Subject: Painting robot arm for our rental fleet

We rent spraying equipment to firms that paint trucks, rail cars and machines. We need a six-axis, pressurised painting robot arm that stands on the booth floor, 300 a year. Our units move every few weeks, and new crews drive them into things.

The arm must reach 2,640 mm from its upright axis to the root of the wrist, and turn 120° to each side. It carries 15 kg at the tool flange, with moments up to 56.2, 43.4 and 22 N m about the three wrist axes, counted from the forearm. Another 25 kg of valves and hoses sits halfway along the forearm. The gun travels at 1,500 mm/s and must return to a taught point within 1 mm.

The booth air can hold explosive solvent vapour, so IEC 60079-2 applies. Inside pressure must stay at least 50 Pa above the booth, or the power goes off. The supply is 200 V three-phase, 5 kVA; the control cabinet stands outside.

Guns bolt to an ISO 9409-1-50-4-M6 face. Our floor plates take eight M20 bolts, at the corners of two rectangles, 576 × 456 mm and 444 × 524 mm. The base with its connections must fit in 800 × 750 mm. The arm may weigh 600 kg at most. Our trucks lift it on tines 120 × 50 mm at 520 mm centres.

If a main axis runs into the end of its travel at full speed, our fitter should be able to put it right on site.

You build machines and have your own foundry. We understand that it can set no more than twelve chills in a mould, none over 60 mm, so please design within that.

The designer's answer:

**What the brief asks of each axis**

The worst case is the arm stretched out level. I estimate 50 kg for the lower arm, 55 kg for elbow and forearm, and 7 kg for the wrist. The 56.2 N m limit puts the 150 N payload 375 mm beyond the first wrist axis.

- Shoulder: 490 N × 0.5 m + 540 N × 1.3 m + 69 N × 2.45 m + 250 N × 1.77 m + 150 N × 2.78 m ≈ 1,980 N m.
- Elbow: 540 N × 0.25 m + 69 N × 1.4 m + 250 N × 0.72 m + 150 N × 1.73 m ≈ 670 N m.

**Reach and the three main drives**

1. *Links.* Axis 2 stands 240 mm forward of axis 1. The lower arm is 1,050 mm long. The forearm is 1,350 mm long and lies 115 mm above axis 3. Stretched, that is 240 + 1,050 + 1,355 = 2,645 mm.

2. *Motors and reducers.* Each main axis has a servomotor and a bought cycloidal reducer, whose own bearings carry the next link. Lasting torque is motor torque × ratio × 0.85.

| Axis | Motor | Ratio | Lasting / peak | Reducer rating |
|---|---|---|---|---|
| 1 | 2 kW, 9.55 N m | 140.4 | 1,140 / 3,420 N m | 1,960 N m |
| 2 | 4 kW, 19.1 N m | 147.3 | 2,390 / 7,180 N m | 3,100 N m |
| 3 | 2 kW, 6.37 N m | 130 | 704 / 2,110 N m | 1,000 N m |

Axis 1's motor on axis 2 would give only 9.55 × 147.3 × 0.85 = 1,200 N m against 1,980. At 160°/s the motors run at 3,740, 3,930 and 3,470 rpm, within their limits.

3. *A hollow axis 1.* The cables must pass through the middle, so motor 1 stands beside the axis and drives a hollow centre gear. A 50 mm bore tube keeps the leads off the gears.

4. *Bolted joints.* Torque passes by friction. On axis 2, twelve M12 screws at 55 kN on a 100 mm radius hold 12 × 55 × 0.15 × 100 = 9,900 N m, above the 7,180 N m peak.

**A wrist with no motors in it**

5. *Wrist motors in the elbow.* The three 600 W motors weigh 1.8 kg each. At the wrist they would add 5.4 × 9.81 × 1.35 = 72 N m to axis 3, which has only 34 N m to spare. They would also need a pressurised room out there. So they sit in the elbow and drive three concentric tubes through the forearm.

6. *Reduction at the joints.* With the reducers in the elbow, tubes and bevel gears would carry up to 127 N m and show all their play at the gun. With about 50:1 at each joint they carry under 4 N m, and a fiftieth of their play reaches the tool.

7. *Wrist reducers.* Axes 4 and 6 have strain wave units, lasting 72 and 34 N m against 56.2 and 22. The axis 6 size would be too weak for the 43.4 N m on axis 5, which gets a 75 N m cycloidal unit. Units 4 and 5 are hollow, so the later drives pass through.

8. *Carbon fibre drive tubes.* The inner tube, 31 × 1.5 mm, runs to 5,270 rpm over 1.19 m between bearings. In steel it would whirl near 3,550 rpm: (π/1.19)² × 0.0104 × 5,120 = 370 rad/s. At 200 GPa and 1,600 kg/m³ the bare tube reaches about 7,800 rpm, and I estimate 7,400 with its steel ends.

9. *Forearm.* It is a 104 × 8 mm aluminium tube, bonded to a turned cone and nose. 150 N at the wrist root bends it about 0.3 mm. The nose's 66 mm bore lets the outer drive tube in from the front with its 60 mm gear and 65 mm bearing on.

**Running into the end of travel**

10. *Buffers that fold.* Axes 1 to 3 stop on aluminium crash tubes, 2° past their range. Stretched, loaded and at 160°/s, I estimate 1,900, 2,230 and 400 J. The large buffer takes 45 kN × 50 mm = 2,250 J, the small one 25 kN × 17 mm = 425 J. The fitter then screws in a new one.

11. *Stop peg.* 45 kN acts 79 mm below the seat of the 40 mm peg: 3.56 kN m over 6,320 mm³ gives 560 MPa. Quenched and tempered 42CrMo4 of this thickness yields at 650 or more.

**Keeping vapour out and leads whole**

12. *Purge.* Air is piped to the elbow and sweeps back through arm, shoulder and pedestal. A flow switch proves the purge before power comes on; a 50 Pa pressure switch takes it off. Both are intrinsically safe and alone stay live. Ordinary motors can then be used. Lip seals close the turning gaps, and foam gaskets or O-rings the covers.

13. *Cables.* Axis 1 twists the bundle over 0.8 m of slack. Past axes 2 and 3 the leads run in two outside conduits, in loops with bends of at least three conduit diameters. The wrist holds nothing electric.

**Standing, lifting and moving**

14. *Base.* A 45 kN blow on axis 2's stop, 0.199 m from the axis, tips the base with about 9.0 kN m. Across anchor rows about 0.49 m apart that pulls 18.4 kN on four bolts, or 4.6 kN each. Two steel pockets, 140 × 110 mm inside and at 524 mm centres, take the tines.

**Making 300 a year**

- Pedestal and seat ring: ductile iron, sand cast and milled.
- Shoulder, lower arm, elbow and wrist housings: A356, sand cast round cores, then milled or bored. Walls are 16 mm in the shoulder, and 9 mm in the lower arm and most of the elbow. Rims are kept light so the walls can feed them; chills serve the remaining heavy places.
- Mounts, cone, nose, caps and shafts: turned.
- Spur gears: 16MnCr5, hobbed and case-hardened. Mitres: cut in steel already at 450 HB, so no quench warps them, then lapped in pairs.
- Entry plate, plug bracket and the two slotted shims: laser cut. Gaskets: cut from sheet.
- Bought: motors, reducers, carbon tubes, bearings, seals, buffers, glands, conduits and plugs.

**Assembly and service**

1. Fit out the pedestal; add the seat ring and reducer 1.
2. Lower the shoulder on and bolt it from inside; a straight driver reaches every bolt through the slanted opening. Add gears and motor 1.
3. Fit drive 2 and the lower arm. Put drive 3 into the elbow housing on a bench, then bolt both to the arm.
4. On a bench, build the forearm with its tubes, gear case and wrist motors. Slide it into the elbow, motors first.
5. Build the wrist outward, shimming each mitre mesh.
6. Pull in the leads, fill with grease, close the covers, test for leaks, and set the zeros with a pin gauge.

For service, each wrist motor comes out through the elbow's cover. The entry plate comes out 300 mm with its plugs still in.

**Check against the brief**

- Reach: met, 2,645 mm against 2,640. Turn: met, ±120°.
- 15 kg and 25 kg: axis 2 holds them on estimated masses, 2,390 N m against 1,980; the tilting loads on the reducers' bearings are to be tested. Axis 3 has only 5% to spare, which proves nothing yet: weigh the first forearm, and fit a stronger motor 3 if it is too heavy.
- Wrist moments: met, 72, 75 and 34 N m lasting against 56.2, 43.4 and 22; the wrist's own weight adds under 69 N × 0.134 m = 9 N m.
- 1,500 mm/s: axis 1 alone gives it beyond 0.54 m radius; whole paths to be tested.
- Return within 1 mm: to be tested.
- Mass: 540 kg is specified against 600, but no sum shows it; add up all pieces, with brace and longer buffers. Base: 696 × 658 mm with its fittings, within 800 × 750. Whether the booth's cables can turn in the 92 mm left depends on their bend radii; if not, angled glands are needed.
- Tool face: met, four M6 on a 50 mm circle. Floor bolts: met, M20 at 576 × 456 and 444 × 524 mm. Tines: they fit, but safe carrying is missed. Stretched sideways, the bare arm puts the centre of gravity 1,380 N m / 5,300 N = 0.26 m out, over a tine, so a bolted brace must lock it folded for the truck. I have to work out the folded angles that bring the weight midway between the tines, the brace's seats on the castings and its load when the truck jolts; the balance is then to be tested.
- 200 V: met, the motors' rated voltage. 5 kVA: to be tested, since the motors' ratings add up to 9.8 kW and only the average can stay below it. The cabinet must cap its whole draw from the supply, the motors' and its own together, at 5 kVA, which slows moves that load several axes, and full-speed lifts of the stretched arm, which alone take 1,980 N m × 2.79 rad/s / 0.85 = 6.5 kW.
- IEC 60079-2 and 50 Pa: to be tested and certified, with the pressure switch, now specified at 50 Pa, set above that by its tolerance.
- End of travel: missed. The axis 2 buffer has 1% in hand on an estimated energy, so both buffer sizes must fold further at the same force. The amplifiers must cut the torque within 12 ms of an axis leaving its range, since motor 2 could add 7,180 N m × 0.25 rad = 1,800 J; at 160°/s the 2° before the buffer take 12.5 ms. That delay is to be tested. The new length comes from weighed masses and the measured delay, and the stop blocks must move back by as much, so that axis 1 keeps its ±120°. On axis 2 their bolts must still pass between the mount's, and the arm's tooth must be reshaped to meet the buffers squarely.
- Collisions by new crews: open. The load on forearm and wrist must be worked out, and a torque limit or breakaway gun mount chosen to suit.
- Chills: no layout yet shows twelve or fewer, none over 60 mm; draw one for each mould, then test it.
- 300 a year: the processes suit it; not costed.

Still to ask the buyer: what twist the gun's hoses bear, since the wrist has only software limits. A trade-off I accept: the power leads have no plugs between pedestal and motors, so a damaged one must be pulled through the arm.

The model below still lacks the brace and the longer buffers and still has the stop blocks in their old places. All of these hold up its release.

design.py (build123d, millimetres) builds the pieces and their assembly, and ends with product, the parts list, where each made piece names the folder of its shop programs. Its other words: bodies: what moves as one, the first standing still; joins: how the copies of a body hold; cables: drawn only; order: each copy with the way it comes from, and how far; show: about six seconds of the product at work; stands: false if it is held, hung or bolted down; mounted: what a wall, door or bench holds; yearly: how many are made in a year; spec: the ratings, loads, sizes and flows of such a product; drives: what moves each axis; tools: tool points with their payload. Part 1 of 5:

FILE: design.py
"""Six-axis pressurised painting robot, floor version: 2,640 mm reach, 15 kg at the flange."""

import math
from collections import defaultdict, namedtuple
from functools import cache
from itertools import accumulate

from build123d import *


# ---------------------------------------------------------------- axes
AXIS2_FORWARD, AXIS2_HEIGHT = 240, 680
LOWER_ARM, FOREARM = 1050, 1350
FOREARM_RISE, FOREARM_SIDE = 115, -100  # the forearm's axis above axis 3, and to the right of axis 1
WRIST_SIDE, WRIST_DROP, FLANGE_OUT = 156, 134, 85
SWIVEL, LEAN, ELBOW_BEND, WRIST_BEND, WRIST_SWING = -36, -36.5, -52.8, 8, 22

RANGE = {"swivel": (-120, 120), "shoulder": (-80, 130), "elbow": (-65, 90), "wrist bend": (-720, 720), "wrist swing": (-720, 720), "flange roll": (-410, 410)}

# Link frames: x forward, y to the robot's left, z up when all axes stand at zero.
SHOULDER = Rot(0, 0, SWIVEL - 90)
ARM = SHOULDER * Pos(AXIS2_FORWARD, 0, AXIS2_HEIGHT) * Rot(0, LEAN, 0)
ELBOW = ARM * Pos(0, FOREARM_SIDE, LOWER_ARM) * Rot(0, -ELBOW_BEND, 0) * Pos(0, 0, FOREARM_RISE)
ROOT = ELBOW * Pos(FOREARM, 0, 0)
BODY4 = ROOT * Rot(0, WRIST_BEND, 0) * Pos(0, WRIST_SIDE, 0)
BODY5 = BODY4 * Pos(0, 0, -WRIST_DROP) * Rot(0, 0, WRIST_SWING)

# Turns that lay a piece's own z along an axis of its link.
TO_X, TO_Y, TO_RIGHT, TO_BACK, FLIP = Rot(0, 90, 0), Rot(-90, 0, 0), Rot(90, 0, 0), Rot(0, -90, 0), Rot(180, 0, 0)

# ---------------------------------------------------------------- sketches and tools
LEAD_IN, MOUTH = 0.5, 0.8  # on turned edges, and on the castings' bores
PLAY, REDUCER_PLAY = 0.15, 0.1  # of a turned spigot, and of a reducer, in a milled seat
SLIDE, PILOT_PLAY = 0.04, 0.1  # of a turned spigot or a hub in a bored seat, and of the forearm's two pilots
PITCH = {3: 0.5, 4: 0.7, 5: 0.8, 6: 1.0, 8: 1.25, 10: 1.5, 12: 1.75, 16: 2.0, 20: 2.5, 24: 3.0}
CORE = {3: 2.5, 4: 3.3, 5: 4.2, 6: 5.0, 8: 6.8, 10: 8.5, 12: 10.2, 16: 14.0, 20: 17.5, 24: 21.0}
CLEAR = {3: 3.4, 4: 4.5, 5: 5.5, 6: 6.6, 8: 9.0, 10: 11.0, 12: 13.5, 16: 17.5, 20: 22.0}
HEAD = {3: 5.5, 4: 7.0, 5: 8.5, 6: 10.0, 8: 13.0, 10: 16.0, 12: 18.0, 16: 24.0}  # ISO 4762
SINK = {3: 6.5, 4: 8.0, 5: 10.0, 6: 11.0, 8: 15.0, 10: 18.0, 12: 20.0}


def sin(degrees):
    return math.sin(math.radians(degrees))


def cos(degrees):
    return math.cos(math.radians(degrees))


def tan(degrees):
    return math.tan(math.radians(degrees))


def broken(profile, edge=LEAD_IN):
    """A profile of (diameter, z) as corners (radius, z), counter-clockwise, with a lead-in on each square outer edge. A third number is that corner's own chamfer."""
    points = [(p[0] / 2, p[1], p[2] if len(p) > 2 else None) for p in profile]
    if sum(a[0] * b[1] - b[0] * a[1] for a, b in zip(points, points[1:] + points[:1])) < 0:
        points.reverse()
    corners = []
    for before, (r, z, own), after in zip(points[-1:] + points[:-1], points, points[1:] + points[:1]):
        a, b = Vector(before[0] - r, before[1] - z), Vector(after[0] - r, after[1] - z)
        square = r > 0 and abs(a.dot(b)) < 1e-6 and b.cross(a).Z > 0 and min(a.length, b.length) > 2.5 * edge
        size = own if own is not None else edge * square
        corners += [(r + v.X * size, z + v.Y * size) for v in (a.normalized(), b.normalized())] if size else [(r, z)]
    return corners


def half_section(profile, edge=LEAD_IN):
    """The sketch that is revolved about z."""
    return Face(Wire.make_polygon([(r, 0, z) for r, z in broken(profile, edge)]))


def spun(profile, at=Location()):
    """A round body, to add or to cut with."""
    return at * Solid.revolve(half_section(profile, 0), 360, Axis.Z)


def rod(d, z0, z1, at=Location()):
    return at * Solid.make_cylinder(d / 2, abs(z1 - z0), Plane.XY.offset(min(z0, z1)))


def mouth(d, at):
    """The lead-in of a bore that starts at a place."""
    return spun([(0, 0), (d + 2 * MOUTH, 0), (d, -MOUTH), (0, -MOUTH)], at)


def block(x0, x1, y0, y1, z0, z1, at=Location()):
    return at * Solid.make_box(x1 - x0, y1 - y0, z1 - z0, Plane((x0, y0, z0)))


def above(plane, z0, z1=900):
    """All that lies between two levels over a plane."""
    return block(-900, 900, -900, 900, z0, z1, plane)


def ring(bore, outside, z0, z1):
    return [(bore, z0), (outside, z0), (outside, z1), (bore, z1)]


def circle_of(count, d, z=0, start=0, turn=Location()):
    """Places on a bolt circle."""
    return [Rot(0, 0, start + 360 * k / count) * Pos(d / 2, 0, z) * turn for k in range(count)]


def outline(ways, sides, radii, at=Location()):
    """A rounded polygon: each side faces one of the ways (degrees, rising) at its distance from the origin, and a radius follows it."""
    edges, ends = [], []
    for k, r in enumerate(radii):
        a, b = ways[k], ways[(k + 1) % len(ways)]
        p, q = sides[k] - r, sides[(k + 1) % len(ways)] - r
        centre = Vector(p * sin(b) - q * sin(a), q * cos(a) - p * cos(b)) / sin(b - a)
        ends.append([centre + Vector(cos(t), sin(t)) * r for t in (a, a + (b - a) % 360 / 2, b)])
    for arc, following in zip(ends, ends[1:] + ends[:1]):
        edges += [Edge.make_three_point_arc(*arc), Edge.make_line(arc[2], following[0])]
    return at * Wire(edges)


def pad(x0, x1, y0, y1, r, at=Location()):
    """A rectangle with round corners."""
    return outline((0, 90, 180, 270), (x1, y1, -x0, -y0), [r] * 4, at)


def blend(rows, s):
    """The row at s and its slopes, on curves that pass through the given rows and never overshoot them."""
    rates = [[(v - u) / (b[0] - a[0]) for u, v in zip(a, b)] for a, b in zip(rows, rows[1:])]
    slopes = [rates[0], *([2 * p * q / (p + q) if p * q > 0 else 0 for p, q in zip(a, b)] for a, b in zip(rates, rates[1:])), rates[-1]]
    k = min(max(sum(row[0] <= s for row in rows) - 1, 0), len(rows) - 2)
    h = rows[k + 1][0] - rows[k][0]
    t = (s - rows[k][0]) / h
    knots = list(zip(rows[k], rows[k + 1], slopes[k], slopes[k + 1]))[1:]
    values = [(1 + 2 * t) * (1 - t) ** 2 * a + t * (1 - t) ** 2 * h * p + t * t * (3 - 2 * t) * b + t * t * (t - 1) * h * q for a, b, p, q in knots]
    return values, [6 * t * (t - 1) * (a - b) / h + (1 - t) * (1 - 3 * t) * p + t * (3 * t - 2) * q for a, b, p, q in knots]


def flowing(ways, rows, radii, wall=0, start=(0, 0), end=(0, 0), at=Location(), count=22):
    """A smooth body along z through rows (z, distance of each side), less a wall. start, end: (how far that end is set back, its edge radius)."""
    z0, z1 = rows[0][0] + start[0], rows[-1][0] - end[0]
    arcs = [start[1] * math.radians(80), z1 - z0 - start[1] - end[1], end[1] * math.radians(80)]
    marks, wires = list(accumulate(arcs)), []
    for k in range(count + 1):
        s = marks[2] * k / count
        if s < marks[0]:
            turn = (marks[0] - s) / start[1]
            z, tuck = z0 + start[1] * (1 - math.sin(turn) / sin(80)), start[1] * (1 - math.cos(turn))
        elif s > marks[1] + 1e-6:
            turn = (s - marks[1]) / end[1]
            z, tuck = z1 - end[1] * (1 - math.sin(turn) / sin(80)), end[1] * (1 - math.cos(turn))
        else:
            z, tuck = z0 + start[1] + s - marks[0], 0
        sides, slopes = blend(rows, z)
        sides = [h - wall * math.hypot(1, m) - tuck for h, m in zip(sides, slopes)]
        wires.append(outline(ways, sides, [max(r - wall - tuck, 4) for r in radii], at * Pos(0, 0, z)))
    return Solid.make_loft(wires)


def cut_across(body, plane=Location()):
    """The face in which a plane meets a body."""
    return (body & (plane * Face.make_rect(2000, 2000))).faces()[0]


def inside(face, fractions, inset):
    """Places a little inside a flat face's outline, at fractions of its length from the point furthest along x."""
    rim, middle = face.outer_wire(), face.center()
    points = [rim.position_at(k / 400) for k in range(400)]
    if sum((a - middle).cross(b - middle).Z for a, b in zip(points, points[1:])) < 0:
        points.reverse()
    first = max(range(400), key=lambda k: points[k].X)
    places = []
    for k in (first + round(400 * f) for f in fractions):
        way = (points[(k + 1) % 400] - points[(k - 1) % 400]).normalized()
        places.append(Pos(round(points[k % 400].X - way.Y * inset), round(points[k % 400].Y + way.X * inset), 0))
    return places


# A hole starts at its place and runs against that place's z. depth: of the full diameter; sink: (diameter, depth) of a counterbore.
Bore = namedtuple("Bore", "at d depth tap thread pitch sink through reamed", defaults=(0, 0, 0, None, False, False))


def tapped(places, m, thread, through=False, pitch=None):
    core, pitch = m - pitch if pitch else CORE[m], pitch or PITCH[m]
    return [Bore(at, core, thread if through else thread + 2.5 * pitch, m, thread, pitch, None, through) for at in places]


def clearance(places, m, depth, sink=0, wide=0):
    return [Bore(at, CLEAR[m], depth, sink=(wide or SINK[m], sink) if sink else None, through=True) for at in places]


# Dowels, ISO 2338 m6: diameter, length, and how much of it stands in the lower piece.
Dowel = namedtuple("Dowel", "d length sunk")
STOP_DOWEL, RING_DOWEL, MOUNT_DOWEL, CASE_DOWEL, NOSE_DOWEL = Dowel(16, 40, 22), Dowel(10, 24, 14), Dowel(8, 20, 12), Dowel(6, 28, 9), Dowel(6, 16, 9)


def dowel_seat(dowel, at):
    return [Bore(at, dowel.d, dowel.sunk, reamed=True)]


def dowel_hole(dowel, at, depth):
    """In the mating piece, a drill's size over the dowel, which only clocks it or takes a blow."""
    return [Bore(at, dowel.d + (0.2 if dowel.d < 13 else 0.27), depth)]


def gauge_hole(at, d=6):
    """One of two holes across a joint, which take the pins of the mastering gauge when the axis stands at its zero."""
    return [Bore(at * Pos(0, 0, 1), d, d + 1, reamed=True)]


def cutters(holes):
    tools = []
    for h in holes:
        first = [h.sink] if h.sink else [(h.tap, h.thread)] if h.tap and not h.through else []
        d = h.tap if h.tap and h.through else h.d
        steps = [(0, 0.01), ((first or [(d, 0)])[0][0], 0.01), *(p for wide, deep in first for p in ((wide, -deep), (d, -deep)))]
        tools.append(spun([*steps, (d, -h.depth), (0, -h.depth - (0 if h.through else 0.3 * d))], h.at))
    return tools


def moved(at, places, then=Location()):
    return [at * p * then for p in places]


def radial(count, d, z, start):
    """Places round a cylinder, their z pointing outward."""
    return circle_of(count, d, z, start, TO_X)


# Parallel keys, DIN 6885: width, height, length, depth in the shaft.
Key = namedtuple("Key", "w h length depth")
KEY_3, KEY_3_SHORT, KEY_5 = Key(3, 3, 10, 1.8), Key(3, 3, 8, 1.8), Key(5, 5, 18, 3)
KEY_6, KEY_LOW, KEY_10 = Key(6, 6, 18, 3.5), Key(6, 4, 18, 2.5), Key(10, 8, 36, 5)


def key_seat(key, d, z):
    """The floor of a keyway on a shaft's +x side; the key runs along the shaft."""
    return Pos(d / 2 - key.depth, 0, z) * TO_X


def keyway(key, d, z):
    """The pocket in a shaft."""
    r, a = key.w / 2, (key.length - key.w) / 2
    edges = [Edge.make_line((-a, -r), (a, -r)), Edge.make_three_point_arc((a, -r), (a + r, 0), (a, r)), Edge.make_line((a, r), (-a, r)), Edge.make_three_point_arc((-a, r), (-a - r, 0), (-a, -r))]
    return key_seat(key, d, z) * Solid.extrude(Face(Wire(edges)), (0, 0, key.h))


def key_top(key, d):
    return d / 2 - key.depth + key.h + 0.2


def hub_keyway(key, d, z0, z1):
    return block(0, key_top(key, d), -key.w / 2, key.w / 2, z0, z1)


Gear = namedtuple("Gear", "module teeth z0 z1")
BACKLASH = 0.08  # off each tooth


def tip(gear):
    return gear.module * (gear.teeth + 2)


def half_tooth(module, teeth, r):
    """Half the angle that an involute tooth of 20 degrees takes up at a radius."""
    pitch = module * teeth / 2

    def involute(radius):
        angle = math.acos(min(1, pitch * cos(20) / radius))
        return math.tan(angle) - angle

    return math.degrees(math.pi / 2 / teeth - BACKLASH / 2 / pitch + involute(pitch) - involute(r))


def tooth_spaces(gear):
    """The ring that a hob takes out of a blank; a tooth stands on +x."""
    pitch = gear.module * gear.teeth / 2
    root, top = pitch - 1.25 * gear.module, pitch + gear.module
    low = max(root, pitch * cos(20))
    flank, edges = (low, (low + top) / 2 - 0.15 * (top - low), top), []

    def point(r, side, k):
        angle = 360 * k / gear.teeth + side * half_tooth(gear.module, gear.teeth, r)
        return Vector(r * cos(angle), r * sin(angle), gear.z0)

    for k in range(gear.teeth):
        edges += [Edge.make_three_point_arc(*(point(r, side, k) for r in flank)) for side in (-1, 1)]
        edges += [Edge.make_line(point(root, side, k), point(low, side, k)) for side in (-1, 1) if low > root]
        edges += [Edge.make_line(point(top, -1, k), point(top, 1, k)), Edge.make_line(point(root, 1, k), point(root, -1, k + 1))]
    rim = Wire.make_circle(top + 1, Plane.XY.offset(gear.z0))
    return Solid.extrude(Face(rim, [Wire(edges)]), (0, 0, gear.z1 - gear.z0))


def in_mesh(gear, distance, angle):
    """The place of a gear whose mate stands on the origin and points a tooth at it."""
    return Rot(0, 0, angle) * Pos(distance, 0, 0) * Rot(0, 0, 180 + 180 / gear.teeth)


# ---------------------------------------------------------------- bought parts
# Flanges, pilots and bolt circles have their standard sizes. Motors have the short shafts that are sold for reducers
@cache
def make_cap_screw(m, length):
    with BuildPart() as screw:
        revolve(half_section([(0, -length), (m, -length, 0.5), (m, 0), (HEAD[m], 0, 0), (HEAD[m], m, m / 10), (0, m)]), Axis.Z)
        with BuildSketch(Plane.XY.offset(m)):
            RegularPolygon({3: 2.5, 4: 3, 5: 4, 6: 5, 8: 6, 10: 8, 12: 10}[m] / 2, 6, major_radius=False)
        extrude(amount=-0.55 * m, mode=Mode.SUBTRACT)
    return screw.part


@cache
def make_dowel(dowel):
    with BuildPart() as pin:
        revolve(half_section(ring(0, dowel.d, 0, dowel.length)), Axis.Z)
    return pin.part


@cache
def make_ring(bore, outside, width):
    """A washer, or one ring of a ball bearing."""
    with BuildPart() as part:
        revolve(half_section(ring(bore, outside, 0, width), 0), Axis.Z)
    return part.part


BEARINGS = {"6800": (10, 19, 5), "6902": (15, 28, 7), "6806": (30, 42, 7), "6807": (35, 47, 7), "6810": (50, 65, 7), "6910": (50, 72, 12), "6813": (65, 85, 10)}


@cache
def make_race(name, outer):
    """The balls are drawn with the outer ring; in the large bearings they stand in the inner ring's track."""
    bore, outside, width = BEARINGS[name]
    d = bore + (outside - bore) * 0.32 + 0.06 * outer
    track = [(d, 0), (d, 0.25 * width), (d - 0.3 * width, 0.5 * width), (d, 0.75 * width), (d, width)] if bore > 25 else [(d, 0), (d, width)]
    with BuildPart() as race:
        revolve(half_section([*track, (outside if outer else bore, width), (outside if outer else bore, 0)], 0), Axis.Z)
    return race.part


@cache
def make_lip_seal(bore, outside, width):
    wall = (outside - bore) / 5
    with BuildPart() as seal:
        revolve(half_section([(outside, 0), (outside, width), (bore + wall, width), (bore - 0.4, 0.3 * width), (bore - 0.4, 0.15 * width), (bore + 1.6 * wall, 0.15 * width),
                              (bore + 2.2 * wall, 0.7 * width), (outside - 1.3 * wall, 0.7 * width), (outside - 1.3 * wall, 0)], 0), Axis.Z)
    return seal.part


CORD, GROOVE_DEPTH, GROOVE_WIDTH = 3, 2.4, 4  # O-rings, squeezed a fifth


def o_ring_groove(d, z, way=1):
    """The corners of a groove in a spigot, for a profile that runs that way along z."""
    a, b = z - way * GROOVE_WIDTH / 2, z + way * GROOVE_WIDTH / 2
    return [(d, a, 0), (d - 2 * GROOVE_DEPTH, a), (d - 2 * GROOVE_DEPTH, b), (d, b, 0)]


def o_ring_bore(spigot):
    return round(spigot - 2 * GROOVE_DEPTH)


@cache
def make_o_ring(spigot):
    with BuildPart() as part:
        Torus((o_ring_bore(spigot) + CORD) / 2, CORD / 2)
    return part.part


@cache
def make_key(key):
    with BuildPart() as part:
        with BuildSketch():
            SlotOverall(key.length, key.w)
        extrude(amount=key.h)
    return part.part


@cache
def make_fitting(thread, length, flats, body, height, bore=0):
    """A gland, union, nipple, valve or switch: a thread below z = 0, a hexagon and a round body above it."""
    with BuildPart() as part:
        revolve(half_section([(bore, -length), (thread, -length), (thread, 1), (body, 1), (body, height, body / 8), (bore, height)], 0), Axis.Z)
        with BuildSketch():
            RegularPolygon(flats / 2, 6, major_radius=False)
            if bore:
                Circle(bore / 2, mode=Mode.SUBTRACT)
        extrude(amount=flats / 4)
    return part.part


# Servomotors: square flange, its corners' diameter and thickness, pilot, bolt circle and screw, body and whole length, shaft, key, end screw, rotor.
Motor = namedtuple("Motor", "square corners flange pilot circle screw body length shaft reach nose key tap rotor")
MOTOR1 = Motor(130, 166, 12, 110, 145, 8, 145, 185, 22, 49, 22, KEY_6, 8, (72, 75))
MOTOR2 = Motor(180, 232, 18, 114.3, 200, 12, 190, 235, 35, 50, 46, KEY_10, 8, (100, 90))
MOTOR3 = Motor(100, 132, 10, 95, 115, 8, 145, 180, 19, 40, 36, KEY_6, 5, (52, 90))
WRIST_MOTOR = Motor(60, 78, 6, 50, 70, 4, 108, 138, 14, 30, 24, KEY_5, 5, (32, 60))


def motor_screws(motor, z=0):
    return circle_of(4, motor.circle, z, 45)


def motor_key(motor):
    """Where the key lies along the shaft, which points to -z."""
    return -motor.reach + motor.nose - 2 - motor.key.length / 2


def motor_sockets(motor):
    """The power and the encoder socket, on the rear face."""
    return [Pos(0, side * motor.square * 0.17, motor.length) for side in (1, -1)]


@cache
def make_motor_case(motor):
    with BuildPart() as case:
        with BuildSketch():
            Rectangle(motor.square, motor.square)
            Circle(motor.corners / 2, mode=Mode.INTERSECT)
        extrude(amount=motor.body)
        with BuildSketch(Plane.XY.offset(motor.flange)):
            with Locations(motor_screws(motor)):
                with Locations((motor.square / 2 - HEAD[motor.screw] / 2 - 1, 0)):
                    Rectangle(motor.square, motor.square)
        extrude(amount=motor.body, mode=Mode.SUBTRACT)
        add([rod(motor.pilot - 0.04, -3, 0), rod(motor.square * 0.76, motor.body, motor.length - 8)])  # pilot, encoder cap
        add([rod(motor.square * 0.1 + 10, -8, 0, at) for at in motor_sockets(motor)])
        d, length = motor.rotor
        add(spun([(0, -3), (motor.shaft + 6.1, -3), (motor.shaft + 6.1, 19.9), (d + 1, 19.9), (d + 1, 20.1 + length), (motor.shaft + 0.1, 20.1 + length), (motor.shaft + 0.1, motor.body - 4), (0, motor.body - 4)]), mode=Mode.SUBTRACT)
        add(cutters(clearance(motor_screws(motor, motor.flange), motor.screw, motor.flange)), mode=Mode.SUBTRACT)
    return case.part


@cache
def make_motor_rotor(motor):
    d, length = motor.rotor
    collar = motor.nose - motor.reach
    with BuildPart() as rotor:
        revolve(half_section([(0, -motor.reach), (motor.shaft, -motor.reach, 0.5), (motor.shaft, collar), (motor.shaft + 6, collar), (motor.shaft + 6, 20), (d, 20), (d, 20 + length),
                              (motor.shaft, 20 + length), (motor.shaft, motor.body - 5), (0, motor.body - 5)], 0), Axis.Z)
        add([keyway(motor.key, motor.shaft, motor_key(motor)), *cutters(rotor_holes(motor))], mode=Mode.SUBTRACT)
    return rotor.part


def rotor_holes(motor):
    return tapped([Pos(0, 0, -motor.reach) * FLIP], motor.tap, 18)


# Cycloidal reducers. The carrier's face is z = 0 and looks at the motor; three crank gears lie in its recess. Grease passes from end to end along the cranks, through their bearings and the discs.
Reducer = namedtuple("Reducer", "carrier height recess floor bore crank sun pins spigot flange front back end case_circle case_screw case_count circle screw")
REDUCER1 = Reducer(260, 110, 204, 26, 56, Gear(1.5, 36, -21, -7), Gear(1.5, 60, -22, -6), 52, 290, 346, 43, 70, 102, 320, 12, 12, 232, 12)
REDUCER2 = Reducer(228, 115, 164, 33, 30, Gear(1.25, 51, -30, -18), Gear(1.25, 18, -32, -17.5), 52, 250, 295, 25, 60, 105, 274, 10, 16, 200, 12)
REDUCER3 = Reducer(146, 78, 114, 29, 22, Gear(1, 45, -26, -16), Gear(1, 18, -28, -15.5), 52, 160, 189, 20, 45, 70, 175, 8, 16, 130, 10)
CASE_TOP = 5
BOLT_GROUPS, BOLT_STEP = 62, 10  # reducer 1 has its carrier's bolts in three groups between the cranks, all under the shoulder's opening
TUBE_SCREWS = circle_of(4, 74, -REDUCER1.height, 45, FLIP)


def crank_radius(reducer):
    return reducer.crank.module * (reducer.crank.teeth + reducer.sun.teeth) / 2


def crank_places(reducer):
    return [in_mesh(reducer.crank, crank_radius(reducer), angle) for angle in (0, 120, 240)]


def carrier_bolts(reducer, z=0):
    if reducer is REDUCER1:
        return [at for k in range(4) for at in circle_of(3, reducer.circle, z, BOLT_GROUPS + (k - 1.5) * BOLT_STEP)]
    return circle_of(12, reducer.circle, z)


def case_bolts(reducer, z, turn=Location()):
    return circle_of(reducer.case_count, reducer.case_circle, z, 180 / reducer.case_count, turn)


def crank_ends(reducer):
    """Where the cranks' bores come out at the carrier's far end."""
    return circle_of(3, 2 * crank_radius(reducer), -reducer.height, 0, FLIP)


def carrier_holes(reducer):
    """Reducer 1 is sealed at its lower end, but for one grease outlet; the others are open there."""
    far = tapped(TUBE_SCREWS, 5, 12) + grease_holes(crank_ends(reducer)[:1], 24, 14) if reducer is REDUCER1 else [Bore(at, 10, 26, through=True) for at in crank_ends(reducer)]
    return tapped(carrier_bolts(reducer), reducer.screw, 22) + far


def case_holes(reducer):
    if reducer is REDUCER1:
        return clearance(case_bolts(reducer, -reducer.front), reducer.case_screw, reducer.back - reducer.front)
    return tapped(case_bolts(reducer, -reducer.back, FLIP), reducer.case_screw, reducer.back - reducer.front, True)


def crank_sizes(reducer):
    """The crankshaft's diameter, and the diameter and two faces of the band in which the cycloid discs run."""
    shaft = round(reducer.carrier / 11)
    return shaft, 2 * crank_radius(reducer) + shaft + 2, -0.48 * reducer.height, -0.72 * reducer.height


@cache
def make_carrier(reducer):
    r, (shaft, band, upper, lower) = reducer, crank_sizes(reducer)
    seat = [(85, -r.floor), (85, -r.floor - 10), (79, -r.floor - 10), (79, -r.floor - 12), (r.bore, -r.floor - 12), (r.bore, -r.height)] if r is REDUCER1 else [(r.bore, -r.floor), (r.bore, -r.floor - 12), (0, -r.floor - 12), (0, -r.height)]
    with BuildPart() as carrier:
        revolve(half_section([(r.carrier - 0.04, -r.height), (r.carrier - 0.04, lower), (band, lower), (band, upper), (r.carrier - 0.04, upper), (r.carrier - 0.04, 0, 0.5), (r.recess, 0), (r.recess, -r.floor), *seat], 0), Axis.Z)
        add([rod(shaft + 0.1, lower - 8.1, -r.floor, at) for at in crank_places(r)] + cutters(carrier_holes(r)), mode=Mode.SUBTRACT)
    return carrier.part


@cache
def make_reducer_case(reducer):
    r, (shaft, band, upper, lower) = reducer, crank_sizes(reducer)
    with BuildPart() as case:
        revolve(half_section([(r.spigot - 0.04, -CASE_TOP, 1), (r.spigot - 0.04, -r.front), (r.flange, -r.front, 1), (r.flange, -r.back, 1), (r.spigot - 0.04, -r.back), (r.spigot - 0.04, -r.end, 1), (r.carrier + 0.1, -r.end),
                              (r.carrier + 0.1, lower + 0.05), (band + 0.1, lower + 0.05), (band + 0.1, upper - 0.05), (r.carrier + 0.1, upper - 0.05), (r.carrier + 0.1, -CASE_TOP)], 0), Axis.Z)
        add(cutters(case_holes(r)), mode=Mode.SUBTRACT)
    return case.part


@cache
def make_crank(reducer):
    gear, (shaft, band, upper, lower) = reducer.crank, crank_sizes(reducer)
    with BuildPart() as crank:
        revolve(half_section([(0, lower - 8), (shaft, lower - 8), (shaft, gear.z0), (tip(gear) + 0.1, gear.z0), (tip(gear) + 0.1, gear.z1), (0.6 * shaft, gear.z1), (0.6 * shaft, gear.z1 + 3), (0, gear.z1 + 3)], 0), Axis.Z)
        add(tooth_spaces(gear), mode=Mode.SUBTRACT)
    return crank.part


# The wrist's reducers: closed units, each with its own crossed roller bearing and seals. z = 0 is the flange's mounting face, and z points to the output.
# Flange: outside, thickness, pilot and its length, bolt circle, screw. Output: diameter, face, pilot and its end, bolt circle, screw, count. Input: shaft, bore, both ends, bolt circle.
Wave = namedtuple("Wave", "outside thick pilot depth circle screw output face hub hub_end out_circle out_screw out_count shaft bore start end shaft_circle")
WAVE4 = Wave(110, 17, 88, 10, 102, 4, 90, 22, 60, 31, 77, 4, 8, 38, 29, -21.5, 34, 33.5)
WAVE5 = Wave(90, 14, 76, 20, 84, 3, 72, 18, 50, 24, 62, 5, 12, 30, 21, -25, 27, 25.5)
WAVE6 = Wave(80, 13, 60, 10, 74, 3, 64, 17, 40, 20, 54, 3, 8, 12, 0, -28, 14, 0)
WAVE_RATIO, CYCLOID_RATIO, WAVE_WALL, WAVE_CAM = 50, 51, 2, 10
SHAFT, SHAFT_COLLAR, SHAFT_NOSE_LENGTH = 10, 12, 12.4  # the keyed end of the solid input shaft, and of the wrist's own shafts


def wave_screws(wave, z=0):
    return circle_of(12, wave.circle, z, 15)


def output_screws(wave, z, turn=Location(), start=0):
    return circle_of(wave.out_count, wave.out_circle, z, start, turn)


def input_screws(wave, z, turn=Location()):
    return circle_of(4, wave.shaft_circle, z, 45, turn)


def wave_output_holes(wave):
    return tapped(output_screws(wave, wave.face), wave.out_screw, 2 * wave.out_screw + 1)


def wave_input_holes(wave):
    if wave.bore:
        return tapped(input_screws(wave, wave.start, FLIP) + input_screws(wave, wave.end), 3, 8)
    return tapped([Pos(0, 0, wave.start - SHAFT_NOSE_LENGTH) * FLIP], 4, 10)


def roller_track(wave, gap):
    """From the inside of the flange to its rim."""
    middle = (WAVE_WALL + wave.thick) / 2
    return [(wave.output + gap, middle - 1.5), (wave.output + gap + 3, middle), (wave.output + gap, middle + 1.5)]


def wave_cam(wave):
    return round(0.72 * wave.output)


@cache
def make_wave_flange(wave):
    w = wave
    with BuildPart() as flange:
        revolve(half_section([(w.shaft + 0.1, -w.depth), (w.pilot - SLIDE, -w.depth, 0.5), (w.pilot - SLIDE, 0), (w.outside, 0), (w.outside, w.thick), (w.output + 0.1, w.thick), *roller_track(w, 0.1)[::-1],
                              (w.output + 0.1, WAVE_WALL), (w.shaft + 0.1, WAVE_WALL)], 0), Axis.Z)
        add(cutters(clearance(wave_screws(w, w.thick), w.screw, w.thick)), mode=Mode.SUBTRACT)
    return flange.part


@cache
def make_wave_output(wave):
    w, cam = wave, wave_cam(wave) + 0.1
    end = [(w.shaft + 0.1, w.hub_end)] if w.bore else [(0, w.hub_end), (0, w.end + 0.1), (w.shaft + 0.1, w.end + 0.1)]
    with BuildPart() as output:
        revolve(half_section([(cam, WAVE_WALL + 0.1), (w.output, WAVE_WALL + 0.1), *roller_track(w, 0), (w.output, w.face), (w.hub - SLIDE, w.face), (w.hub - SLIDE, w.hub_end, 0.5), *end,
                              (w.shaft + 0.1, WAVE_CAM + 0.1), (cam, WAVE_CAM + 0.1)], 0), Axis.Z)
        add(cutters(wave_output_holes(w)), mode=Mode.SUBTRACT)
    return output.part


@cache
def make_wave_input(wave):
    w, nose = wave, wave.start - SHAFT_NOSE_LENGTH
    start = [(w.bore, w.start)] if w.bore else [(0, nose), (SHAFT - 0.02, nose, 0.5), (SHAFT - 0.02, w.start)]
    with BuildPart() as generator:
        revolve(half_section([*start, (w.shaft, w.start), (w.shaft, WAVE_WALL + 0.1), (wave_cam(w), WAVE_WALL + 0.1), (wave_cam(w), WAVE_CAM), (w.shaft, WAVE_CAM), (w.shaft, w.end), (w.bore, w.end)], 0), Axis.Z)
        add(cutters(wave_input_holes(w)), mode=Mode.SUBTRACT)
        if not w.bore:
            add(keyway(KEY_3, SHAFT, (nose + w.start) / 2), mode=Mode.SUBTRACT)
    return generator.part


CONDUIT, CONDUIT_BORE, CONDUIT_FLANGE, CONDUIT_FOOT, CONDUIT_NECK = 52, 42, 80, 5, 26
CONDUIT_SCREWS = circle_of(4, 70, 0, 45)


@cache
def make_conduit_fitting():
    with BuildPart() as fitting:
        revolve(half_section([(CONDUIT_BORE, 0), (CONDUIT_FLANGE, 0), (CONDUIT_FLANGE, CONDUIT_FOOT), (CONDUIT + 7, CONDUIT_FOOT), (CONDUIT + 7, CONDUIT_NECK), (CONDUIT + 0.4, CONDUIT_NECK), (CONDUIT + 0.4, 8), (CONDUIT_BORE, 8)]), Axis.Z)
        add(cutters(clearance(moved(Pos(0, 0, CONDUIT_FOOT), CONDUIT_SCREWS), 4, CONDUIT_FOOT)), mode=Mode.SUBTRACT)
    return fitting.part


# The bundle: each lead's diameter, its place across the bundle, and its lane in the lower arm. The leads fill a quarter of a conduit's bore, and lie loose in it.
Lead = namedtuple("Lead", "d slot lane")
BUNDLE_RADIUS, BUSH_DEPTH = 15, 12


def slot(angle, radius=BUNDLE_RADIUS):
    return Pos(radius * cos(angle), radius * sin(angle))


POWER = {1: Lead(11, slot(168), 0), 2: Lead(13, Pos(0, 0), 0), 3: Lead(11, slot(82), 7.5), 4: Lead(7, slot(34), 24.5), 5: Lead(7, slot(-6), 32), 6: Lead(7, slot(-46), 17)}
SIGNAL = {axis: Lead(5, slot(151 + 27 * k), lane) for k, (axis, lane) in enumerate({3: -21.5, 4: -32.5, 5: -27, 6: -11.5}.items())}
TRUNK, AIR, EARTH_LEAD = Lead(9, slot(220), 0), Lead(10, slot(269), -3.5), Lead(4, slot(125), -16.5)
RISER_VENTS = [Lead(4, slot(angle, 21), 0) for angle in (14, 56, 196, 243, 294, 334)]  # the purge air comes back through these


def bush_holes(leads, z0, z1):
    return [rod(lead.d, z0, z1, lead.slot) for lead in leads]


@cache
def make_conduit_bush():
    """It grips each lead in the wall behind a fitting; the purge air passes through its middle hole."""
    with BuildPart() as bush:
        revolve(half_section(ring(POWER[2].d, CONDUIT_BORE + 0.4, -BUSH_DEPTH / 2, BUSH_DEPTH / 2)), Axis.Z)
        add(bush_holes([*(POWER[axis] for axis in SIGNAL), *SIGNAL.values(), AIR, EARTH_LEAD], -BUSH_DEPTH / 2, BUSH_DEPTH / 2), mode=Mode.SUBTRACT)
    return bush.part


SADDLE_SIZE, SADDLE_WINDOW, SADDLE_SCREWS = (100, 14, 16), (74, 12), [Pos(x, 0, 0) for x in (-44, 44)]


@cache
def make_cable_saddle():
    """It presses the leads side by side onto a flat face; its foam lining is left out"""
    with BuildPart() as saddle:
        Box(*SADDLE_SIZE, align=(Align.CENTER, Align.CENTER, Align.MIN))
        Box(SADDLE_WINDOW[0], SADDLE_SIZE[1], SADDLE_WINDOW[1], align=(Align.CENTER, Align.CENTER, Align.MIN), mode=Mode.SUBTRACT)
        add(cutters(clearance(moved(Pos(0, 0, SADDLE_SIZE[2]), SADDLE_SCREWS), 4, SADDLE_SIZE[2])), mode=Mode.SUBTRACT)
    return saddle.part


Plug = namedtuple("Plug", "body screw")
PLUG_SIZES = {"Power plug": Plug(60, 4), "Harness plug": Plug(30, 3)}


def plug_screws(plug):
    return [Pos(0, side * (plug.body / 2 + 6), 0) for side in (-1, 1)]


@cache
def make_plug(plug):
    """A keyed round socket with its flange on z = 0, and the harness plug in it."""
    body = plug.body
    with BuildPart() as pair:
        revolve(half_section([(0, -16), (body, -16), (body, 14), (body + 4, 14), (body + 4, 28), (body, 28), (body, 42), (0, 42)]), Axis.Z)
        with BuildSketch():
            RectangleRounded(body + 4, body + 22, 8)
        extrude(amount=3)
        add(cutters(clearance(moved(Pos(0, 0, 3), plug_screws(plug)), plug.screw, 3)), mode=Mode.SUBTRACT)
    return pair.part


GREASE_PLUGS = {8: (1, 8), 14: (1.5, 10), 20: (1.5, 10)}  # DIN 906: each thread's pitch and length


def grease_holes(places, depth, m=8):
    pitch, length = GREASE_PLUGS[m]
    return [Bore(at, m - pitch, depth, m, length + 3, pitch) for at in places]


@cache
def make_grease_plug(m):
    with BuildPart() as plug:
        revolve(half_section(ring(0, m, -GREASE_PLUGS[m][1], 0)), Axis.Z)
        with BuildSketch():
            RegularPolygon(m / 4, 6, major_radius=False)
        extrude(amount=-4, mode=Mode.SUBTRACT)
    return plug.part


STANDOFF = 10


@cache
def make_standoff():
    with BuildPart() as post:
        with BuildSketch():
            RegularPolygon(2.75, 6, major_radius=False)
            Circle(1.5, mode=Mode.SUBTRACT)
        extrude(amount=STANDOFF)
        add(rod(3, -6, 2))
    return post.part


LUG, LUG_REACH, LUG_BARREL = 0.8, 14, 9


def earth_holes(places):
    return tapped(places, 6, 11)


@cache
def make_earth_lug():
    """A ring tongue on z = 0, and its crimp barrel bent up."""
    with BuildPart() as lug:
        with BuildSketch():
            Circle(6)
            with Locations((LUG_REACH / 2, 0)):
                Rectangle(LUG_REACH, 5)
            Circle(3.2, mode=Mode.SUBTRACT)
        extrude(amount=LUG)
        add(rod(6, 0, LUG_BARREL, Pos(LUG_REACH, 0, 0)))
    return lug.part


# ---------------------------------------------------------------- stops of axes 1 to 3
# Each buffer is an aluminium tube that stands the drive's peak torque, folds at a steady force in a runaway, and is then renewed. The dowel takes the blow, and the bolts the tilt.
# Stretched, loaded and at 160 degrees a second, axes 1 to 3 bring 1,900, 2,230 and 400 J with their rotors and their fall: 45 kN over 50 mm takes the first two, and 25 kN over 17 mm the third.
# Block: length, width, height, its bolts and their places, its dowel and that one's place. Buffer: diameter, length, wall, stud, and the height of its axis.
Stop = namedtuple("Stop", "length width height screw bolts dowel dowel_at buffer cushion wall stud level")
LARGE_STOP = Stop(76, 40, 50, 12, (10, -26), STOP_DOWEL, -8, 50, 76, 3, 10, 33)
SMALL_STOP = Stop(64, 30, 25, 10, (7, -21), RING_DOWEL, -7, 30, 30, 2.5, 8, 16)
STOP_OVERRUN, STUD, STUD_VENT = 2, 11, 2  # degrees past each end of an axis's range; the length of a buffer's stud, and the bore that lets its air out


def stop_reach(stop):
    """From the middle of a block to its buffer's face."""
    return stop.length / 2 + stop.cushion


def buffer_seat(stop):
    return Pos(stop.length / 2, 0, stop.level) * TO_X


def stop_bolts(stop, seats, z=0):
    return [at * Pos(x, 0, z) for at in seats for x in stop.bolts]


def stop_seat_holes(stop, seats):
    return tapped(stop_bolts(stop, seats), stop.screw, 23) + [hole for at in seats for hole in dowel_seat(stop.dowel, at * Pos(stop.dowel_at, 0, 0))]


def stop_block_holes(stop):
    return (clearance(stop_bolts(stop, [Location()], stop.height), stop.screw, stop.height) + tapped([buffer_seat(stop)], stop.stud, STUD + 1)
            + dowel_hole(stop.dowel, Pos(stop.dowel_at, 0, 0) * FLIP, stop.dowel.length - stop.dowel.sunk + 1))


@cache
def make_stop_block(stop):
    with BuildPart() as part:
        Box(stop.length, stop.width, stop.height, align=(Align.CENTER, Align.CENTER, Align.MIN))
        add(cutters(stop_block_holes(stop)), mode=Mode.SUBTRACT)
    return part.part


@cache
def make_buffer(stop):
    bore, head = stop.buffer - 2 * stop.wall, stop.cushion - stop.wall
    with BuildPart() as buffer:
        revolve(half_section([(STUD_VENT, -STUD), (stop.stud, -STUD), (stop.stud, 0), (stop.buffer, 0), (stop.buffer, stop.cushion, 2), (0, stop.cushion), (0, head), (bore, head), (bore, stop.wall), (STUD_VENT, stop.wall)], 0), Axis.Z)
    return buffer.part


PEG_RADIUS, PEG_ANGLE, PEG_SEAT, PEG_LENGTH, PEG_TIP, PEG_BORE, PEG_DEPTH, PEG_BOSS, PEG_PAD = 248, 5, 408, 102, 34, 40, 90, 54, 78
PEG_SHANK = PEG_BORE + 0.07  # pressed in, so that it shuts its hole
PEG_COLLAR, PEG_RIB, PEG_RIB_REACH = 44, 16, 145  # a rib on each side of the pad spreads the blow over the floor
PEG = [(0, PEG_DEPTH - 2), (PEG_SHANK, PEG_DEPTH - 2, 1), (PEG_SHANK, 0), (PEG_COLLAR, 0), (PEG_COLLAR, -62), (PEG_TIP, -66), (PEG_TIP, -PEG_LENGTH, 1.5), (0, -PEG_LENGTH)]
PEG_PLACE = Rot(0, 0, PEG_ANGLE) * Pos(PEG_RADIUS, 0, PEG_SEAT)


@cache
def make_stop_peg():
    with BuildPart() as peg:
        revolve(half_section(PEG), Axis.Z)
    return peg.part


# ---------------------------------------------------------------- pedestal
PLATE_X, PLATE_Y, PLATE_CORNER, PLATE_STEP, PLATE_TOP = 348, 300, 432, 32, 68
DRUM_TOP, DRUM_BORE, DRUM_FLANGE, DRUM_FLOOR, DRUM_WALL = 296, 380, 30, 20, 16
DRUM = [(0, 30), (514, 30), (512, PLATE_TOP + 1), (500, 76), (494, 90), (472, 215), (454, 272), (448, 278), (447, DRUM_TOP), (0, DRUM_TOP)]
DRUM_ROOM = [(0, DRUM_FLOOR), (420, DRUM_FLOOR), (446, 34), (458, 70), (460, 96), (440, 212), (428, 250), (404, DRUM_TOP - DRUM_FLANGE), (DRUM_BORE, DRUM_TOP - DRUM_FLANGE), (DRUM_BORE, DRUM_TOP), (0, DRUM_TOP)]
POCKET_X, POCKET_WIDTH, POCKET_HEIGHT, POCKET_LENGTH, POCKET_WALL, POCKET_RADIUS, POCKET_SEAT = 262, 156, 126, 370, 8, 20, 70
POCKET_BOLTS = [Pos(6, y, 0) for y in (-130, 130)]
POCKETS = [Rot(0, 0, a) * Pos(POCKET_X, 0, POCKET_SEAT) for a in (0, 180)]
POCKET_PAD, JACK_RECESS = 44, 6
ANCHORS = [Pos(sx * x, sy * y, PLATE_TOP) for x, y in ((288, 228), (222, 262)) for sx in (1, -1) for sy in (1, -1)]  # M20
JACK_SCREWS = [Pos(sx * x, y, PLATE_TOP) for sx in (1, -1) for x, y in ((188, 274), (166, -262))]  # M10, for levelling
RING_CIRCLE = 412
RING_BOLTS, RING_PIN = circle_of(12, RING_CIRCLE, 0, 15), circle_of(1, RING_CIRCLE, 0, 60)[0]
STOPS1 = [Rot(0, 0, a - 90 + PEG_ANGLE + way * STOP_OVERRUN) * Pos(PEG_RADIUS, way * (stop_reach(LARGE_STOP) + PEG_TIP / 2), DRUM_TOP) * Rot(0, 0, -way * 90) for a, way in zip(RANGE["swivel"], (-1, 1))]
STOP_LUG, STOP_LUG_ROOT = 46, 110  # its depth, and how far it runs in to the drum
DRAIN_BOSS = Pos(0, -260, PLATE_TOP) * Rot(87, 0, 0)
DRAIN, DRAIN_WALL = DRAIN_BOSS * Pos(0, 11, 0), 32  # reducer 1's old grease comes out here, through a hose
TERMINAL, TERMINAL_SPOT = Pos(120, -246, PLATE_TOP - 2), 22  # for the booth's bonding conductor
HARNESS_CLAMP, HARNESS_CLAMP_SIZE = Pos(100, 20, DRUM_FLOOR), (86, 30, 66)  # DIN 3015-1, size 6
HARNESS_CLAMP_SCREWS, HARNESS_CLAMP_SINK = [Pos(x, 0, 0) for x in (-33, 33)], 7
DRUM_GROOVE, DRUM_EARTHS = 386, [Pos(x, y, DRUM_FLOOR) for x, y in ((15, 120), (-15, 100), (45, 95))]  # the O-ring under the seat ring, and an earth point for each wire
ENTRY_FACE, ENTRY_HEIGHT, ENTRY_X, ENTRY_Y, WINDOW_X, WINDOW_Y = 304, 164, 130, 86, 102, 58  # the cable entry at the back
ENTRY = Pos(0, ENTRY_FACE, ENTRY_HEIGHT) * Rot(0, 0, 180) * TO_RIGHT
ENTRY_SCREWS = [Pos(x, y, 0) for x in (-117, 0, 117) for y in (-73, 0, 73) if x or y]


def plate_outline(z, inset):
    return outline(range(0, 360, 45), [h - inset for h in (PLATE_X, PLATE_CORNER, PLATE_Y, PLATE_CORNER) * 2], [20] * 8, Pos(0, 0, z))


def drafted(x0, x1, y0, y1, r, z0, z1, draft=2, at=Location()):
    """A rounded block that narrows from z0 to z1."""
    t = abs(z1 - z0) * tan(draft)
    return Solid.make_loft([pad(x0, x1, y0, y1, r, at * Pos(0, 0, z0)), pad(x0 + t, x1 - t, y0 + t, y1 - t, r, at * Pos(0, 0, z1))], True)


def pocket_room(grow=0):
    """The way of each fork pocket through the drum's flank."""
    x, top = POCKET_X - POCKET_WIDTH / 2 - 3 - grow, POCKET_SEAT + POCKET_HEIGHT + 3 + grow
    return [Solid.extrude(Face(pad(x, 420, PLATE_TOP - 10 * grow, top, 14 + grow, Rot(0, 0, a) * Pos(0, 215, 0) * TO_RIGHT)), Vector(0, -430 * cos(a), 0)) for a in (0, 180)]


@cache
def pedestal_body():
    with BuildPart() as body:
        add(Solid.make_loft([plate_outline(PLATE_STEP - 1, 5), plate_outline(PLATE_TOP, 8)], True))
        add([drafted(-125, 125, 262, 340, 14, PLATE_TOP + 1, PLATE_STEP - 2, 4, Rot(0, 0, a)) for a in (0, 180)], mode=Mode.SUBTRACT)
        add(Solid.make_loft([plate_outline(0, 0), plate_outline(PLATE_STEP, 1.2)], True))
        revolve(half_section(DRUM, 0), Axis.Z)
        add(pocket_room(), mode=Mode.SUBTRACT)
        add(drafted(-ENTRY_X - 6, ENTRY_X + 6, 120, ENTRY_FACE - 8, 16, PLATE_STEP - 2, ENTRY_HEIGHT + ENTRY_Y + 4, 1.2))
        add(Solid.extrude(Face(pad(-ENTRY_X, ENTRY_X, -ENTRY_Y, ENTRY_Y, 12, ENTRY)), (0, -30, 0)))
        add([spun([(0, 0), (POCKET_PAD, 0), (POCKET_PAD + 6, -3), (0, -3)], at * p) for at in POCKETS for p in POCKET_BOLTS])
        add([drafted(-46, 42, -STOP_LUG_ROOT if k else -26, 26 if k else STOP_LUG_ROOT, 14, -STOP_LUG, 0, 2, at) for k, at in enumerate(STOPS1)])
        add(spun([(0, 0), (46, 0), (58, -24), (0, -24)], DRAIN_BOSS))
        add([drafted(205, 318, -100, 100, 20, 0, PLATE_TOP - 20, 3, Rot(0, 0, a)) for a in (0, 180)], mode=Mode.SUBTRACT)  # hollows under the pockets
        add([spun([(0, 0), (40, 0), (36, JACK_RECESS), (0, JACK_RECESS)], at * Pos(0, 0, -PLATE_TOP)) for at in JACK_SCREWS], mode=Mode.SUBTRACT)  # for the levelling screws' plates
    return body.part


@cache
def pedestal_room():
    with BuildPart() as room:
        revolve(half_section(DRUM_ROOM, 0), Axis.Z)
        add(pocket_room(DRUM_WALL), mode=Mode.SUBTRACT)
        add(Solid.extrude(Face(pad(-WINDOW_X, WINDOW_X, -WINDOW_Y, WINDOW_Y, 14, ENTRY)), (0, -150, 0)))
        add(Solid.extrude(Face(pad(-ENTRY_X + 13, ENTRY_X - 13, -ENTRY_HEIGHT + DRUM_FLOOR + 18, ENTRY_Y - 12, 14, ENTRY * Pos(0, 0, -28))), (0, -120, 0)))
    return room.part


def pedestal_holes():
    return (tapped(moved(Pos(0, 0, DRUM_TOP), RING_BOLTS), 12, 20) + stop_seat_holes(LARGE_STOP, STOPS1) + tapped(moved(ENTRY, ENTRY_SCREWS), 6, 14)
            + tapped([at * p for at in POCKETS for p in POCKET_BOLTS], 12, 22) + tapped(JACK_SCREWS, 10, PLATE_TOP - JACK_RECESS, True)
            + [Bore(at, CLEAR[20], PLATE_TOP, sink=(42, 2), through=True) for at in ANCHORS] + dowel_seat(RING_DOWEL, Pos(0, 0, DRUM_TOP) * RING_PIN) + earth_holes(DRUM_EARTHS)
            + tapped(moved(HARNESS_CLAMP, HARNESS_CLAMP_SCREWS), 6, 13) + tapped([DRAIN], 14, DRAIN_WALL, True, GREASE_PLUGS[14][0]) + tapped([TERMINAL], 8, 14))


@cache
def make_pedestal():
    with BuildPart() as pedestal:
        add(pedestal_body())
        add(pedestal_room(), mode=Mode.SUBTRACT)
        add([mouth(DRUM_BORE, Pos(0, 0, DRUM_TOP)), spun(ring(DRUM_GROOVE, DRUM_GROOVE + 2 * GROOVE_WIDTH, DRUM_TOP - GROOVE_DEPTH, DRUM_TOP)), rod(TERMINAL_SPOT, 0, 3, TERMINAL)], mode=Mode.SUBTRACT)
        add(cutters(pedestal_holes()), mode=Mode.SUBTRACT)
    return pedestal.part


def fork_pocket_holes():
    return (clearance(moved(Pos(0, 0, POCKET_WALL), POCKET_BOLTS), 12, POCKET_WALL)
            + [Bore(at, 20, POCKET_WALL, through=True) for at in moved(Pos(0, 0, POCKET_HEIGHT), POCKET_BOLTS)])  # a way in for the driver


@cache
def make_fork_pocket():
    with BuildPart() as pocket:
        with BuildSketch(Plane.XZ):
            with Locations((0, POCKET_HEIGHT / 2)):
                RectangleRounded(POCKET_WIDTH, POCKET_HEIGHT, POCKET_RADIUS)
                RectangleRounded(POCKET_WIDTH - 2 * POCKET_WALL, POCKET_HEIGHT - 2 * POCKET_WALL, POCKET_RADIUS - POCKET_WALL, mode=Mode.SUBTRACT)
        extrude(amount=POCKET_LENGTH / 2, both=True)
        add(cutters(fork_pocket_holes()), mode=Mode.SUBTRACT)
    return pocket.part


# The ring that seats reducer 1; its z = 0 lies on the drum.
CARRIER1, RING_OUTSIDE, RING_FLANGE, RING_COLLAR, RING_TOP, RING_BORE, RING_SPIGOT = 365, 444, 37, 388, 79, 360, 28

RING_LEDGE = CARRIER1 - REDUCER1.back - DRUM_TOP
RING_SEAT = REDUCER1.spigot + REDUCER_PLAY
SEAT_RING = [(RING_SEAT, -RING_SPIGOT), (DRUM_BORE - PLAY, -RING_SPIGOT), (DRUM_BORE - PLAY, 0), (RING_OUTSIDE, 0, 0), (RING_OUTSIDE - 2, RING_FLANGE - 3), (RING_OUTSIDE - 8, RING_FLANGE), (RING_COLLAR + 2, RING_FLANGE),
             (RING_COLLAR - 1, RING_TOP), (RING_BORE, RING_TOP), (RING_BORE - 4, RING_LEDGE), (RING_SEAT, RING_LEDGE)]
RING_JACKS = circle_of(4, RING_CIRCLE, RING_FLANGE)  # M10, to lift it off its spigot
SCALLOP, SCALLOP_FLOOR = 34, 18  # the bolts stand in pockets that are open to the rim
SCALLOPS = moved(Location(), RING_BOLTS, Pos(7, 0, RING_FLANGE))
GAUGE1 = 180  # the gauge's holes of axis 1 are at the back


def seat_ring_holes():
    return (clearance(moved(Pos(0, 0, SCALLOP_FLOOR), RING_BOLTS), 12, SCALLOP_FLOOR) + tapped(RING_JACKS, 10, RING_FLANGE, True) + gauge_hole(radial(1, RING_COLLAR, RING_TOP - 14, GAUGE1 - 90)[0])
            + tapped(case_bolts(REDUCER1, RING_LEDGE), 12, RING_SPIGOT + RING_LEDGE, True) + dowel_hole(RING_DOWEL, RING_PIN * FLIP, RING_DOWEL.length - RING_DOWEL.sunk + 1))


@cache
def make_seat_ring():
    with BuildPart() as seat:
        revolve(half_section(SEAT_RING, 0), Axis.Z)
        add([rod(SCALLOP, SCALLOP_FLOOR - RING_FLANGE, 1, at) for at in SCALLOPS] + cutters(seat_ring_holes()), mode=Mode.SUBTRACT)
    return seat.part


# ---------------------------------------------------------------- cable entry; z points out of the pedestal
FOAM, GASKET, SPACER = 3, 2, 10  # a gasket is squeezed by a third, until its cover sits on a steel spacer round each screw
ENTRY_PLATE, BRACKET, BRACKET_RADIUS = 6.35, 3.42, 3.5
GLANDS = [Pos(-62, 8, 0), Pos(-8, 8, 0), Pos(22, 42, 0)]  # power, encoders, and the intrinsically safe switches
GLAND_THREADS, PORT_THREAD, FINE = (32, 25, 16), 16, 1.5
MANIFOLD = Pos(62, 0, 0)
MANIFOLD_SIZE = (50, 100, 28)
PORTS = [Pos(-8, y, 0) for y in (33, 0, -33)]  # purge air in, pressure switch, exhaust with its flow switch
MANIFOLD_SCREWS = [Pos(16, y, 0) for y in (-24, 24)]
BRACKET_X, BRACKET_FOOT, BRACKET_WEB, BRACKET_TOP, BRACKET_DEPTH = (-98, 14), -20, -50, 53, 76
BRACKET_SCREWS = [Pos(x, -30, 0) for x in (-80, 0)]
BRACKET_OPENINGS = [(at, plug.body + 1) for at, plug in zip(GLANDS, PLUG_SIZES.values())] + [(at, 11) for at in BRACKET_SCREWS]  # for the plugs, and for the driver
EARTH = Pos(-40, 44, 0)


def entry_plate_holes():
    top = Pos(0, 0, ENTRY_PLATE)
    return (clearance(moved(top, ENTRY_SCREWS), 6, ENTRY_PLATE) + clearance(moved(top * MANIFOLD, MANIFOLD_SCREWS), 6, ENTRY_PLATE) + clearance(moved(top * MANIFOLD, PORTS), PORT_THREAD, ENTRY_PLATE)
            + tapped(moved(top, [*BRACKET_SCREWS, EARTH]), 6, ENTRY_PLATE, True) + [tapped([top * at], m, ENTRY_PLATE, True, FINE)[0] for at, m in zip(GLANDS, GLAND_THREADS)])


@cache
def make_entry_plate():
    with BuildPart() as plate:
        with BuildSketch():
            RectangleRounded(2 * ENTRY_X, 2 * ENTRY_Y, 12)
        extrude(amount=ENTRY_PLATE)
        add(cutters(entry_plate_holes()), mode=Mode.SUBTRACT)
    return plate.part


@cache
def make_entry_gasket():
    with BuildPart() as gasket:
        with BuildSketch():
            RectangleRounded(2 * ENTRY_X, 2 * ENTRY_Y, 12)
            RectangleRounded(2 * WINDOW_X, 2 * WINDOW_Y, 14, mode=Mode.SUBTRACT)
            with Locations(ENTRY_SCREWS):
                Circle(SPACER / 2, mode=Mode.SUBTRACT)
        extrude(amount=FOAM)
    return gasket.part


def manifold_holes():
    return tapped(PORTS, PORT_THREAD, MANIFOLD_SIZE[2], True, FINE) + tapped(MANIFOLD_SCREWS, 6, 12)


@cache
def make_manifold():
    with BuildPart() as manifold:
        Box(*MANIFOLD_SIZE, align=(Align.CENTER, Align.CENTER, Align.MAX))
        add(cutters(manifold_holes()), mode=Mode.SUBTRACT)
    return manifold.part


@cache
def make_plug_bracket():
    with BuildPart() as bracket:
        with BuildSketch(Plane.YZ.offset(BRACKET_X[0])):
            with BuildLine():
                t = BRACKET / 2
                FilletPolyline((BRACKET_FOOT, -t), (BRACKET_WEB + t, -t), (BRACKET_WEB + t, t - BRACKET_DEPTH), (BRACKET_TOP, t - BRACKET_DEPTH), radius=BRACKET_RADIUS + t)
            trace(line_width=BRACKET)
        extrude(amount=BRACKET_X[1] - BRACKET_X[0], dir=(1, 0, 0))
        wall = Pos(0, 0, BRACKET - BRACKET_DEPTH)
        add(cutters(clearance(BRACKET_SCREWS, 6, BRACKET) + [Bore(wall * at, d, BRACKET, through=True) for at, d in BRACKET_OPENINGS] + plug_bracket_holes()), mode=Mode.SUBTRACT)
    return bracket.part


def plug_bracket_holes():
    return [hole for at, plug in zip(GLANDS, PLUG_SIZES.values()) for hole in tapped(moved(Pos(0, 0, -BRACKET_DEPTH) * at, plug_screws(plug), FLIP), plug.screw, BRACKET, True)]


# ---------------------------------------------------------------- drive of axis 1; z = 0 is the carrier's face
SEAT, EASY = 0.01, 0.03  # a ground shaft over its bearing's bore (k5), and a bore over an outer ring, which floats or is set in retaining compound
PRESSED = {70: 70.06, 34: 34.04, 10: 10.03}  # the ground shaft in each keyed wheel's bore
FLOOR, FLOOR_BORE, CUP_FLOOR, CUP_TOP, CUP_INSIDE, CUP_OUTSIDE, CUP_SEAT, LID_TOP, LID_OUTSIDE = 27, 208, 37, 79, 270, 300, 286, 101, 360
WHEEL1, PINION1 = Gear(2, 90, 53, 73), Gear(2, 20, 52, 74)
MOTOR1_OFFSET = WHEEL1.module * (WHEEL1.teeth + PINION1.teeth) / 2
MOTOR1_SEAT = Pos(-MOTOR1_OFFSET, 0, LID_TOP)
TUBE_OUTSIDE, TUBE_BORE, WHEEL1_BORE = 55, 50, 70
CABLE_TUBE = [(TUBE_BORE, -REDUCER1.height - 6, 1), (88, -REDUCER1.height - 6), (88, -REDUCER1.height), (REDUCER1.bore - 0.06, -REDUCER1.height), (REDUCER1.bore - 0.06, -REDUCER1.height + 12), (TUBE_OUTSIDE, -REDUCER1.height + 14),
              (TUBE_OUTSIDE, LID_TOP + 2), (TUBE_BORE, LID_TOP + 2, 1)]
CENTRE_GEAR = [(58, -REDUCER1.floor - 10), (65 + SEAT, -REDUCER1.floor - 10), (65 + SEAT, -REDUCER1.floor), (71, -REDUCER1.floor), (71, REDUCER1.sun.z0), (tip(REDUCER1.sun), REDUCER1.sun.z0, 0), (tip(REDUCER1.sun), REDUCER1.sun.z1, 0),
               (78, REDUCER1.sun.z1), (78, WHEEL1.z0), (PRESSED[WHEEL1_BORE], WHEEL1.z0), (PRESSED[WHEEL1_BORE], CUP_TOP), (65 + SEAT, CUP_TOP), (65 + SEAT, CUP_TOP + 10), (58, CUP_TOP + 10)]
GEAR_CUP = [(FLOOR_BORE - 12, FLOOR - 6), (FLOOR_BORE - PLAY, FLOOR - 6), (FLOOR_BORE - PLAY, FLOOR), (CUP_SEAT, FLOOR, 0), (CUP_OUTSIDE, FLOOR + 7), (CUP_OUTSIDE, CUP_TOP), (CUP_INSIDE, CUP_TOP), (CUP_INSIDE, CUP_FLOOR), (FLOOR_BORE - 12, CUP_FLOOR)]
GEAR_LID = [(85, CUP_TOP - 3), (CUP_INSIDE - PLAY, CUP_TOP - 3), (CUP_INSIDE - PLAY, CUP_TOP), (LID_OUTSIDE, CUP_TOP), (LID_OUTSIDE, LID_TOP), (TUBE_OUTSIDE + 0.2, LID_TOP), (TUBE_OUTSIDE + 0.2, CUP_TOP + 12), (79, CUP_TOP + 12), (79, CUP_TOP + 10.6), (85, CUP_TOP + 10.6)]  # the upper bearing floats
LID_SCREWS = [Rot(0, 0, a) * Pos((CUP_INSIDE + CUP_OUTSIDE) / 4, 0, 0) for a in (0, 45, 90, 135, 215, 245)]  # none under the shoulder's roof
LID_NIPPLE, LID_VENT = Pos(0, 110, LID_TOP), Pos(0, -110, LID_TOP)  # new grease goes in here, and drives the old down through the reducer
PINION1_HOLE, LID_TURN = 48, -60  # cup and lid are turned so that motor 1 stands under the opening
BOARD = Pos(98, 0, LID_TOP + STANDOFF)
BOARD_SIZE, BOARD_SCREWS = (76, 112, 1.6), [Pos(x, y, 0) for x in (-33, 33) for y in (-51, 51)]
BOARD_TRUNK, BOARD_SOCKETS = (-25, 0), [(0, y) for y in range(-35, 36, 14)]
CLAMP_DEPTH, CLAMP_LIP, GROMMET_LIP = 18, 3, 4


@cache
def make_cable_clamp():
    """A bush that grips each lead: one turns with the top of the cable tube, and one stands still on the pedestal's floor."""
    with BuildPart() as bush:
        revolve(half_section([(0, -CLAMP_DEPTH), (TUBE_BORE + 0.4, -CLAMP_DEPTH, 1), (TUBE_BORE + 0.4, 0), (TUBE_OUTSIDE + 3, 0), (TUBE_OUTSIDE + 3, CLAMP_LIP), (0, CLAMP_LIP)]), Axis.Z)
        add(bush_holes([*POWER.values(), TRUNK, AIR, EARTH_LEAD, *RISER_VENTS], -CLAMP_DEPTH, CLAMP_LIP), mode=Mode.SUBTRACT)
    return bush.part


@cache
def make_harness_clamp():
    length, width, height = HARNESS_CLAMP_SIZE
    with BuildPart() as clamp:
        Box(length, width, height, align=(Align.CENTER, Align.CENTER, Align.MIN))
        add([rod(TUBE_BORE, -width, width, Pos(0, 0, height / 2) * TO_Y), *cutters(clearance(moved(Pos(0, 0, height), HARNESS_CLAMP_SCREWS), 6, height, HARNESS_CLAMP_SINK))], mode=Mode.SUBTRACT)
    return clamp.part
